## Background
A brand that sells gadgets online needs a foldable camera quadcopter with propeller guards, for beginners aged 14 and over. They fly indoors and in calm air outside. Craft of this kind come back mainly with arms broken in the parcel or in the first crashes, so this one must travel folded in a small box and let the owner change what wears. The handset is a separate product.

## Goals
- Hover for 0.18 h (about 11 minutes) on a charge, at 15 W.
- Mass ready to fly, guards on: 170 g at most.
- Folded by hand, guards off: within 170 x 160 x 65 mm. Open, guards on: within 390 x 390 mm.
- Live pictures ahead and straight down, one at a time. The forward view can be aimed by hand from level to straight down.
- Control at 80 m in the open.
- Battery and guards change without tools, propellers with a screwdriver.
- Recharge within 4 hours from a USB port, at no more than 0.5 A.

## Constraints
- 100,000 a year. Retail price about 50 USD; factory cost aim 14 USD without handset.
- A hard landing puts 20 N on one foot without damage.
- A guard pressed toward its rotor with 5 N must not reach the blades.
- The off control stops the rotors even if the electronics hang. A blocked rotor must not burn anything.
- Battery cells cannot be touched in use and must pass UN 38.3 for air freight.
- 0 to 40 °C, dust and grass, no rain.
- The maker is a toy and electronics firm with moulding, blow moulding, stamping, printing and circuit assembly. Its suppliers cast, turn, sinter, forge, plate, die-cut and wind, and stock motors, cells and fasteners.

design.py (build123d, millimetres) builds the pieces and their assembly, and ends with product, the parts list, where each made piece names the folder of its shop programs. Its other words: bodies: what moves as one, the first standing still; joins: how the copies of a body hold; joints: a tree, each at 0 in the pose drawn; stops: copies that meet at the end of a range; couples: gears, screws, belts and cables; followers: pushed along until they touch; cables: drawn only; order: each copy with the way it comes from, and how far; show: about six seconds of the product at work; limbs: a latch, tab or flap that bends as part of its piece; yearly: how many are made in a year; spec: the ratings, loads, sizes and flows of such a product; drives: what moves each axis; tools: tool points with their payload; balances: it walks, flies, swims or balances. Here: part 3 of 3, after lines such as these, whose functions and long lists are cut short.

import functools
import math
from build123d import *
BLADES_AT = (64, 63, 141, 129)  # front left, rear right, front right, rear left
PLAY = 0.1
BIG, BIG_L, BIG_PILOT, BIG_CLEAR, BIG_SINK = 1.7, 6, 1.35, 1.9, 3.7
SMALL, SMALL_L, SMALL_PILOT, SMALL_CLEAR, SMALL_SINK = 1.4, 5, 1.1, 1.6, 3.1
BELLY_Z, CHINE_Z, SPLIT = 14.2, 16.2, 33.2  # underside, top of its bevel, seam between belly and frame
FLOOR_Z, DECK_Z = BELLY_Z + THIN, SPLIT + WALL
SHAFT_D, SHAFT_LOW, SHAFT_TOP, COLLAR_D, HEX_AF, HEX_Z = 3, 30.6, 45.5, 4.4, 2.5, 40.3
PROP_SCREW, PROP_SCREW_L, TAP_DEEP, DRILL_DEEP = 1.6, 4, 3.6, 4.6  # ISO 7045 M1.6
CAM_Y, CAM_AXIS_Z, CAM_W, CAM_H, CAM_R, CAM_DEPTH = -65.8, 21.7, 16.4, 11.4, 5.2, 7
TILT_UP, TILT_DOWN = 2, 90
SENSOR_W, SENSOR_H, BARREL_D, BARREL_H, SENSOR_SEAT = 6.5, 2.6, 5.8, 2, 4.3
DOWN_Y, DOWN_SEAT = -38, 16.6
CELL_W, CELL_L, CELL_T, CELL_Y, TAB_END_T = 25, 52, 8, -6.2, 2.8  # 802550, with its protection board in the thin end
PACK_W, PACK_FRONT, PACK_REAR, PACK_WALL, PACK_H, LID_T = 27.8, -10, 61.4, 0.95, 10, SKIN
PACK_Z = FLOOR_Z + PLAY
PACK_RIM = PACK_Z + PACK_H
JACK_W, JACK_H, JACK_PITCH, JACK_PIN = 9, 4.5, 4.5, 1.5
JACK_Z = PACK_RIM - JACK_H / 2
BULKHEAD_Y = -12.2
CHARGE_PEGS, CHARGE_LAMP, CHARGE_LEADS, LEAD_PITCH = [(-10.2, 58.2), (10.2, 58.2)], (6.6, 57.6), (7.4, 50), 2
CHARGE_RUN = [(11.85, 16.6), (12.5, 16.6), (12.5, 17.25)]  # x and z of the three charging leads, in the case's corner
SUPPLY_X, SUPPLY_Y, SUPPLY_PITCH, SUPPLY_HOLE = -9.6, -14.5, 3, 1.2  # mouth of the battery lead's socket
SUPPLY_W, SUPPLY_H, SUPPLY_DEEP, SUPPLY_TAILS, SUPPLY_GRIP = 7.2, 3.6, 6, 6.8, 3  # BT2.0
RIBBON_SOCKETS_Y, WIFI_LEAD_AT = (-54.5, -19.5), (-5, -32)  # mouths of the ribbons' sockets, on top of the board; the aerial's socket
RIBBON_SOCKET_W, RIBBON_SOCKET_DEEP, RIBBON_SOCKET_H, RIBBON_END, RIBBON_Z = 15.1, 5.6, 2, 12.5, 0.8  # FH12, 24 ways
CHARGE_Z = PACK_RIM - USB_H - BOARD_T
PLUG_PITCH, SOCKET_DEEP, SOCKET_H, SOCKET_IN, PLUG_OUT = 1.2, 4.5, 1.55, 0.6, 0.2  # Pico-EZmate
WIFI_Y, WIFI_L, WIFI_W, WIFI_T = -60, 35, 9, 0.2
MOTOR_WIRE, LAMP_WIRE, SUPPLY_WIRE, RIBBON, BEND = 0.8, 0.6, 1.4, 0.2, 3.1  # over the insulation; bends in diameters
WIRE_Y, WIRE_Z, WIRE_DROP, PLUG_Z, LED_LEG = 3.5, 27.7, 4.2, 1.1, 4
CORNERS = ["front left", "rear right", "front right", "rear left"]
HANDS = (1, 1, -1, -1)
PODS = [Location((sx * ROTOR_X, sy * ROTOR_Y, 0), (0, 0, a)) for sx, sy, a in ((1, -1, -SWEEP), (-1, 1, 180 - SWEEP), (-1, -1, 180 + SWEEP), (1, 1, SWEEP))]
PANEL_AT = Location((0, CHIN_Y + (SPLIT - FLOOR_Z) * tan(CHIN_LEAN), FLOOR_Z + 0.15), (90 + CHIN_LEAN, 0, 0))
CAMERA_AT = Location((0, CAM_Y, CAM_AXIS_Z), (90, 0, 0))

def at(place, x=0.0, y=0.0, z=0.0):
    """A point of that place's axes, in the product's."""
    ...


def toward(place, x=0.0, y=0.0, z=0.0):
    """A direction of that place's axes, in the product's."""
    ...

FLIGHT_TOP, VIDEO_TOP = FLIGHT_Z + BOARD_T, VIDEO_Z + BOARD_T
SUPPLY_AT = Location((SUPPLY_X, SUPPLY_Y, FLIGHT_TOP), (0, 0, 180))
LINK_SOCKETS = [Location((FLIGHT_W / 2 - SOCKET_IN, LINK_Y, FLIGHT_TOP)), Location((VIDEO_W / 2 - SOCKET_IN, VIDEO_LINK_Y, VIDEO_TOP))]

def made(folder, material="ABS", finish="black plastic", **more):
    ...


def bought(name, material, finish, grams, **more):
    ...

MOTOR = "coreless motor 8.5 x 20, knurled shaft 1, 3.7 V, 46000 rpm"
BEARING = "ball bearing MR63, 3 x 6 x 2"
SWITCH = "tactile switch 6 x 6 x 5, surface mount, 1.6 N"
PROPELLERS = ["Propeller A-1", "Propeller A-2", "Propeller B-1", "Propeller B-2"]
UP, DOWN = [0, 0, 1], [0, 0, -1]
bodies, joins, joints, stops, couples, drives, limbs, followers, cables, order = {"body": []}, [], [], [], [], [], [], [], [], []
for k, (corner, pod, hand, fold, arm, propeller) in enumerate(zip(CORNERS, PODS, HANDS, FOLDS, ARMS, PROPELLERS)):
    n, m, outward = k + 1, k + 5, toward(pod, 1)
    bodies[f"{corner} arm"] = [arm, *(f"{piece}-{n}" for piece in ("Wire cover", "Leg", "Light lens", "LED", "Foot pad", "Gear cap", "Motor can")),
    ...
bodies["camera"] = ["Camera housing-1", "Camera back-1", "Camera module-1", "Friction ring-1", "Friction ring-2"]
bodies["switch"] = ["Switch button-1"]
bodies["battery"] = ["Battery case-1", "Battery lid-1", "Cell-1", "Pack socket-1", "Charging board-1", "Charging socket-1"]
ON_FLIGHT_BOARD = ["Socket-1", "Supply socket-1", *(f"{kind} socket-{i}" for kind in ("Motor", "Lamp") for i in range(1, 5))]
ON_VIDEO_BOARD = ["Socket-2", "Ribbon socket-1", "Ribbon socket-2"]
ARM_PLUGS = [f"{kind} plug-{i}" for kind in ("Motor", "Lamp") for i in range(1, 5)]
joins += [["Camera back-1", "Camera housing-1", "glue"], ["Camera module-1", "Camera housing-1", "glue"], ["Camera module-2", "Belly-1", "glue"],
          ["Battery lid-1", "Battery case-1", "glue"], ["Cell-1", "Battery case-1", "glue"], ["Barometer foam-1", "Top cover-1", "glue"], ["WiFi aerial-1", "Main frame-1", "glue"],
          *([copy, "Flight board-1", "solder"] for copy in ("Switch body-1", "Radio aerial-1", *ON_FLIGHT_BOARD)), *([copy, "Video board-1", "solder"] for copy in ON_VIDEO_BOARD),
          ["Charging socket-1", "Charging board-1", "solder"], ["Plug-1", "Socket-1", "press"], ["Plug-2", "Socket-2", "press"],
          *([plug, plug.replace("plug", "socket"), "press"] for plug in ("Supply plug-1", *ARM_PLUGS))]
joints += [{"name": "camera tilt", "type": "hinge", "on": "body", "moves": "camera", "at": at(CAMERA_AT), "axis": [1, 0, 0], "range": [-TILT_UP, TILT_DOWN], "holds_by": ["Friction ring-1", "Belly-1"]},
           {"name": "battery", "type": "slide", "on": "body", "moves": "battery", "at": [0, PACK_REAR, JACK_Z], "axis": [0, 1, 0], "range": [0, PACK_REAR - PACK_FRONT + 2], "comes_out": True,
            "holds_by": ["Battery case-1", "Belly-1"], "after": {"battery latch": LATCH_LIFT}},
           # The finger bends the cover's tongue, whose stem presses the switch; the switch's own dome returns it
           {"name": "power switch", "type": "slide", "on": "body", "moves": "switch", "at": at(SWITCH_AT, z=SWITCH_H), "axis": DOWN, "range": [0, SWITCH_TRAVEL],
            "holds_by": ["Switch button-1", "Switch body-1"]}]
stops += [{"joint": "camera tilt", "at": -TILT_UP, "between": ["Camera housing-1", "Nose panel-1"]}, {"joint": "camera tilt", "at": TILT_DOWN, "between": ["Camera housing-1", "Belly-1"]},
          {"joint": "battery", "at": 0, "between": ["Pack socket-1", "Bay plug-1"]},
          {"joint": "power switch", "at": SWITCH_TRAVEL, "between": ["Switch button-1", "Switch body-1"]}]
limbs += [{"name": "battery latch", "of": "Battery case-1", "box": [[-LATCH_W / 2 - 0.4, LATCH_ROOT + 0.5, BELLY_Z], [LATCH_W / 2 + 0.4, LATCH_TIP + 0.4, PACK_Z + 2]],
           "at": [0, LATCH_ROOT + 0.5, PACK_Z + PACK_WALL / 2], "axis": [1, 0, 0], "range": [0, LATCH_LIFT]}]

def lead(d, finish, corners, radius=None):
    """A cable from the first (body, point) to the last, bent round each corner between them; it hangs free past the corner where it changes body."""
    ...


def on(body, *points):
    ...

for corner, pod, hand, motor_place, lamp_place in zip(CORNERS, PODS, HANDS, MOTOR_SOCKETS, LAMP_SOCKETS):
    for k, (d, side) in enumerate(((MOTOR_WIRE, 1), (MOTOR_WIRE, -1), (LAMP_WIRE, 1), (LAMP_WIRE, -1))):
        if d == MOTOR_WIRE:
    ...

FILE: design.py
# Supply and serial pair, from the flight board down to the video board
for pole, finish in enumerate(("yellow rubber", "white rubber", "black rubber", "red rubber")):
    top, low = (at(place, PLUG_OUT, (pole - 1.5) * PLUG_PITCH, PLUG_Z) for place in LINK_SOCKETS)
    x = top[0] + 3.4 + 0.4 * pole
    cables.append(lead(LAMP_WIRE, finish, on("body", top, [x, *top[1:]], [x, top[1], SPLIT - 1.5], [x, low[1], low[2] + 3], [x, *low[1:]], low)))
# Battery lead, from the bay's plug under the deck and up round the flight board's edge to its own plug
# 3 mm nickel strips run from the cell to the pack's socket, drawn by their thickness
cell_z = PACK_Z + PACK_WALL + PLAY
for side, finish in ((1, "red rubber"), (-1, "black rubber")):
    x, y, end = side * JACK_PITCH / 2, BULKHEAD_Y - 2.7, at(SUPPLY_AT, SUPPLY_GRIP, side * SUPPLY_PITCH / 2, SUPPLY_H / 2)
    bend, run = end[0] - BEND * SUPPLY_WIRE, end[2] - 2 * BEND * SUPPLY_WIRE
    cables.append(lead(SUPPLY_WIRE, finish, on("body", (x, y, PACK_RIM - 0.4), (x, y, run), (bend, end[1], run), (bend, *end[1:]), end)))
    cables.append(lead(RIBBON, "nickel", on("battery", (x, PACK_FRONT + 5, JACK_Z), (x, CELL_Y + 2.7, JACK_Z), (x, CELL_Y + 2.7, cell_z + TAB_END_T)), 1))
# Minus, thermistor and plus run from the cell's protection board along the pouch's rounded edge, so that its faces can swell, and up into the charging board
for k, (finish, (side, z)) in enumerate(zip(("black rubber", "yellow rubber", "red rubber"), CHARGE_RUN)):
    x, y, start, bend = CHARGE_LEADS[0] + (k - 1) * LEAD_PITCH, CHARGE_LEADS[1], cell_z + 0.5 + k, BEND * LAMP_WIRE + PLAY
    front, rear = CELL_Y - bend - 0.2 * k, CELL_Y + CELL_L + 1.6 + 0.2 * k
    cables.append(lead(LAMP_WIRE, finish, on("battery", (side - 2 * bend, CELL_Y, start), (side - 2 * bend, front, start), (side, front, z), (side, rear, z), (x, y, CHARGE_Z - 3), (x, y, CHARGE_Z))))
# Each ribbon leaves its module's edge and has a loop in front of its socket, the nose camera's for the tilt; then the WiFi aerial's coaxial lead
# The ribbons are 6 wide and 12.5 at their ends, and are drawn by their thickness
mouth_z, (nose_mouth, down_mouth), behind, loop = VIDEO_TOP + RIBBON_Z, RIBBON_SOCKETS_Y, CAM_Y + CAM_H / 2 + 1.3, CAM_AXIS_Z + 7
edge, flex = SENSOR_W / 2, SENSOR_SEAT - SENSOR_H + RIBBON
down_z, coax_z = DOWN_SEAT + SENSOR_H - RIBBON, DECK_Z + WIFI_T + 0.5
cables += [lead(RIBBON, "#b9772a plastic", on("camera", *(at(CAMERA_AT, 0, y, z) for y, z in ((edge, flex), (edge + 0.8, flex), (edge + 0.8, -0.4), (0, -3.4))), (0, behind, CAM_AXIS_Z))
                + on("body", (0, behind, loop), (0, nose_mouth - 1.6, loop), (0, nose_mouth - 1.6, mouth_z), (0, nose_mouth, mouth_z)), 0.8),
           lead(RIBBON, "#b9772a plastic", on("body", *((0, y, z) for y, z in ((DOWN_Y + edge, down_z), (down_mouth + 3, down_z), (down_mouth + 3, mouth_z + 3),
                                                                             (down_mouth + 1.3, mouth_z + 3), (down_mouth + 1.3, mouth_z), (down_mouth, mouth_z)))), 0.8),
           lead(0.8, "grey rubber", on("body", (*WIFI_LEAD_AT, VIDEO_TOP + 3), (WIFI_LEAD_AT[0], WIFI_Y + 17, VIDEO_TOP + 3), (0, WIFI_Y + 9, coax_z), (0, WIFI_Y + WIFI_W / 2, coax_z)))]

order += [
    {"put": ["Belly-1"]},
    {"put": ["Camera module-2", "Bay plug-1"], "from": UP, "travel": 22},
    {"group": "camera", "steps": [{"put": ["Camera housing-1"]}, {"put": ["Camera module-1"], "from": [0, 1, 0], "travel": 9}, {"put": ["Camera back-1"], "from": [0, 1, 0], "travel": 4},
                                  {"put": ["Friction ring-1"], "from": [1, 0, 0], "travel": 4}, {"put": ["Friction ring-2"], "from": [-1, 0, 0], "travel": 4}]},
    {"put": ["@camera"], "from": UP, "travel": 20},
    {"group": "video board", "steps": [{"put": ["Video board-1"]}, {"put": ON_VIDEO_BOARD, "from": UP, "travel": 3}, {"put": ["Plug-2"], "from": UP, "travel": 3}]},
    {"put": ["@video board"], "from": UP, "travel": 14},
    {"put": ["Board screw-3", "Board screw-4"], "from": UP, "travel": 16},  # then both ribbons are latched, from above
    {"put": ["Nose panel-1"], "from": toward(PANEL_AT, y=1), "travel": 20},
    *({"put": [f"@{corner} arm"], "from": UP, "travel": 11} for corner in CORNERS),
    {"put": [f"Hinge ring-{i}" for i in range(1, 5)], "from": UP, "travel": 4},
    {"group": "frame", "steps": [{"put": ["Main frame-1"]}, {"put": ["WiFi aerial-1"], "from": UP, "travel": 8}]},
    {"put": ["@frame"], "from": UP, "travel": 13},
    {"put": [f"Hinge screw-{i}" for i in range(1, 5)], "from": DOWN, "travel": 14},
    {"group": "flight board", "steps": [{"put": ["Flight board-1"]}, {"put": ["Switch body-1", "Switch button-1"], "from": UP, "travel": 3},
                                        {"put": ["Radio aerial-1", *ON_FLIGHT_BOARD], "from": UP, "travel": 6}]},
    {"put": ["@flight board"], "from": UP, "travel": 8},
    {"put": ["Board screw-1", "Board screw-2"], "from": UP, "travel": 8},
    {"put": ["Plug-1", *ARM_PLUGS], "from": UP, "travel": 8},
    {"put": ["Supply plug-1"], "path": [[-5, 0, 0], [0, 0, 8]]},
    {"group": "top cover", "steps": [{"put": ["Top cover-1"]}, {"put": ["Barometer foam-1"], "from": DOWN, "travel": 10}]},
    {"put": ["@top cover"], "from": UP, "travel": 14},
    {"put": [f"Cover screw-{i}" for i in range(1, 5)], "from": DOWN, "travel": 24},
    {"put": PROPELLERS, "from": UP, "travel": 8},
    {"put": [f"Propeller screw-{i}" for i in range(1, 5)], "from": UP, "travel": 8},
    {"put": [f"Spinner-{i}" for i in range(1, 5)], "from": UP, "travel": 9},
    *({"put": [f"Guard-{k + 1}"], "from": toward(pod, 1), "travel": 18} for k, pod in enumerate(PODS)),
    {"group": "battery", "steps": [{"put": ["Battery case-1"]}, {"put": ["Cell-1", "Pack socket-1"], "from": UP, "travel": 12},
                                   {"group": "charger", "steps": [{"put": ["Charging board-1"]}, {"put": ["Charging socket-1"], "from": UP, "travel": 3}]},
                                   {"put": ["@charger"], "from": UP, "travel": 6}, {"put": ["Battery lid-1"], "from": UP, "travel": 10}]},
    {"put": ["@battery"], "from": [0, 1, 0], "travel": 75}]

parked = {f"{c} rotor": (round(pod.orientation.Z - a) % 180) - hand * 2880 for c, pod, a, hand in zip(CORNERS, PODS, BLADES_AT, HANDS)}
show = [{"light": True, "seconds": 0.2},
        {"move": {name: angle / 2 for name, angle in parked.items()} | {"camera tilt": TILT_DOWN}, "seconds": 1.5, "steady": True},
        {"move": parked | {"camera tilt": 0}, "seconds": 1.5, "steady": True},
        *({"move": {f"{c} fold": angle for c in CORNERS if end in c}, "seconds": 0.65} for end in ("front", "rear") for angle in (70, 0)),
        {"move": {name: 1.25 * angle for name, angle in parked.items()}, "seconds": 0.7, "steady": True}]

product = {
    "name": "Foldable camera quadcopter with propeller guards",
    "yearly": 100000,
    "pieces": {
        "Belly": made("belly"), "Main frame": made("main_frame"), "Top cover": made("top_cover"), "Nose panel": made("nose_panel"),
        "Camera housing": made("camera_housing"), "Camera back": made("camera_back"),
        "Arm A": made("arm_a"), "Arm B": made("arm_b"), "Wire cover": made("wire_cover"), "Leg": made("leg"), "Gear cap": made("gear_cap"),
        "Light lens": made("light_lens", "PC", "#dfe4ee plastic"), "Foot pad": made("foot_pad", "TPE", "black rubber"),
        "Pinion": made("pinion", "PA6", "white plastic"), "Main gear": made("main_gear", "acetal (POM)", "white plastic"),
        "Rotor shaft": made("rotor_shaft", "stainless steel 304", "steel", threads=[{"male": False, "d": PROP_SCREW, "pitch": 0.35, "from": [0, 0, SHAFT_TOP], "to": [0, 0, SHAFT_TOP - TAP_DEEP]}]),
        "Propeller A": made("propeller_a", "PP"), "Propeller B": made("propeller_b", "PP"), "Spinner": made("spinner", finish="chrome"), "Guard": made("guard"),
        "Battery case": made("battery_case"), "Battery lid": made("battery_lid"),
        "Flight board": made("flight_board", "FR4", "green"), "Video board": made("video_board", "FR4", "green"), "Charging board": made("charging_board", "FR4", "green"),
        "Barometer foam": made("barometer_foam", "foam", "dark grey foam"),
        "Motor can": bought(MOTOR, "steel, nickel plated", "nickel", 4.9), "Motor shaft": bought(MOTOR, "stainless steel", "steel", 0.18),

        "Bearing inner ring": bought(BEARING, "bearing steel", "steel", 0.07), "Bearing outer ring": bought(BEARING, "bearing steel", "steel", 0.15),
        "Camera module": bought("camera module 6.5 x 6.5, 2 megapixel, with 24-way ribbon", "plastic, glass and silicon", "black plastic", 0.5),
        "Cell": bought("lithium polymer pouch cell 802550, 3.7 V, 1000 mAh, 20C, with protection board and thermistor", "cell in aluminium foil", "aluminium", 20),
        "Pack socket": bought("battery socket, 2-pole, 4.5 mm pitch, keyed, 10 A", "brass in nylon", "black plastic", 0.4),
        "Bay plug": bought("battery plug, 2-pole, 4.5 mm pitch, keyed, 10 A", "brass in nylon", "black plastic", 0.4),
        "Socket": bought("board socket Pico-EZmate 78171-0004, 4-pole, 1.2 mm pitch, 2 A", "brass in nylon", "black plastic", 0.05),
        "Plug": bought("crimp plug Pico-EZmate 78172-0004, 4-pole, 1.2 mm pitch, keyed, 2 A", "brass in nylon", "white plastic", 0.04),
        "Motor socket": bought("board socket Pico-EZmate 78171-0002, 2-pole, 1.2 mm pitch, 3 A", "brass in nylon", "black plastic", 0.03),
        "Motor plug": bought("crimp plug Pico-EZmate 78172-0002, 2-pole, 1.2 mm pitch, keyed, 3 A", "brass in nylon", "white plastic", 0.02),
        "Lamp socket": bought("board socket Pico-EZmate 78171-0003, 3-pole, 1.2 mm pitch, 2 A", "brass in nylon", "black plastic", 0.04),
        "Lamp plug": bought("crimp plug Pico-EZmate 78172-0003, 3-pole, 1.2 mm pitch, keyed, 2 A", "brass in nylon", "white plastic", 0.03),
        "Supply socket": bought("board socket BT2.0, right-angle, 2-pole, 9 A, 15 A peak", "brass in nylon", "white plastic", 0.25),
        "Supply plug": bought("lead plug BT2.0, 2-pole, keyed, 9 A, 15 A peak", "brass in nylon", "white plastic", 0.2),
        "Ribbon socket": bought("ribbon socket FH12-24S-0.5SH, 24-way, flip lock", "bronze in lcp", "white plastic", 0.25),
        "Charging socket": bought("board socket USB micro-B 47346-0001, 1.8 A", "stainless steel and lcp", "steel", 0.2),
        "Switch body": bought(SWITCH, "pa6", "black plastic", 0.25), "Switch button": bought(SWITCH, "pom", "grey plastic", 0.034),
        "Radio aerial": bought("wire aerial 2.4 GHz, 31 mm", "copper wire in pvc", "white plastic", 0.05),
        "WiFi aerial": bought("film dipole aerial 2.4 GHz, 35 x 9, self-adhesive, with 0.8 mm coaxial lead", "copper on polyimide", "black plastic", 0.3),
        "LED": {"bought": "LED 3", "finish": "clear"}, "Friction ring": {"bought": "ORING 3x1.5"}, "Hinge ring": {"bought": "ORING 6x1.5"},
        "Propeller screw": {"bought": "ISO7045 M1.6x4"},  # bought with a nylon locking patch, which the standard's name doesn't say
        **{name: {"bought": f"TAPPING {BIG}x{BIG_L}", "finish": "blackened steel"} for name in ("Hinge screw", "Cover screw")},
        **{name: {"bought": f"TAPPING {SMALL}x{SMALL_L}", "finish": "blackened steel"} for name in ("Cap screw", "Arm screw", "Board screw")}},
    "bodies": bodies, "joins": joins, "joints": joints, "stops": stops, "couples": couples, "drives": drives, "limbs": limbs, "followers": followers,
    # Rails
    #   VBUS  5 V, 0.4 A: the USB charging lead, to the socket in the pack's tail; U1 of the charging board fills the cell to 4.2 V in about three hours, between 0 and 45 C by its thermistor
    #   VBAT  3.7 V, 4 A in hover and 7.5 A at full power: the cell, through its protection board, the pack's socket, the bay's plug, two 20 AWG leads and the supply plug to J1 of the flight board
    #   VSW   3.7 V, the same: from VBAT through Q6 and Q7, the main switch, which R28 and C22 close softly; feeds motors, lamps, U5 and U7. Only the on/off chip U6 stays on VBAT
    #   +2V8  2.8 V, 60 mA: U5, for controller, inertial sensor, barometer and radio, all on the flight board
    #   +3V3 (0.45 A): the buck-boost converter U7, down to 2.5 V on VSW, for the video board's WiFi module; there U3 and U4 make +2V8 and +1V2 (40 mA each) for the cameras
    # Loads and inputs
    #   four motors, 1.2 A each in hover and 1.8 A at full power: Q1 to Q4 (CSD16327Q3, 25 V) with flyback diodes, sockets J2 to J5 (3 A), two 28 AWG wires in each arm
    #     a blocked motor would take 6 A: the controller reads each one's 20 milliohm shunt every millisecond, holds it to 2.2 A, and stops all four after 0.2 s at that limit
    #   four lamps, 15 mA each: Q5 and R9 to R12, sockets J8 to J11, two 30 AWG wires in each arm
    #   power button: SW1 toggles U6, which opens and shuts the main switch by itself, so it cuts the drives whatever the controller does; a pack that is pushed in starts off
    #   video board: J6 to its J1, four 30 AWG wires; the cameras, shown in turn: their ribbons to its J2 and J3; WiFi aerial: coaxial lead to its module
    "cables": cables,
    "tools": [{"on": "Camera housing-1", "at": at(CAMERA_AT, z=CAM_DEPTH), "payload_kg": 0}],
    "order": order,
    "balances": True,
    "show": show,
    "spec": {"grams": 135, "size": [340, 330, 60], "volts": 3.7, "watts": 15, "run_hours": 0.18},
}
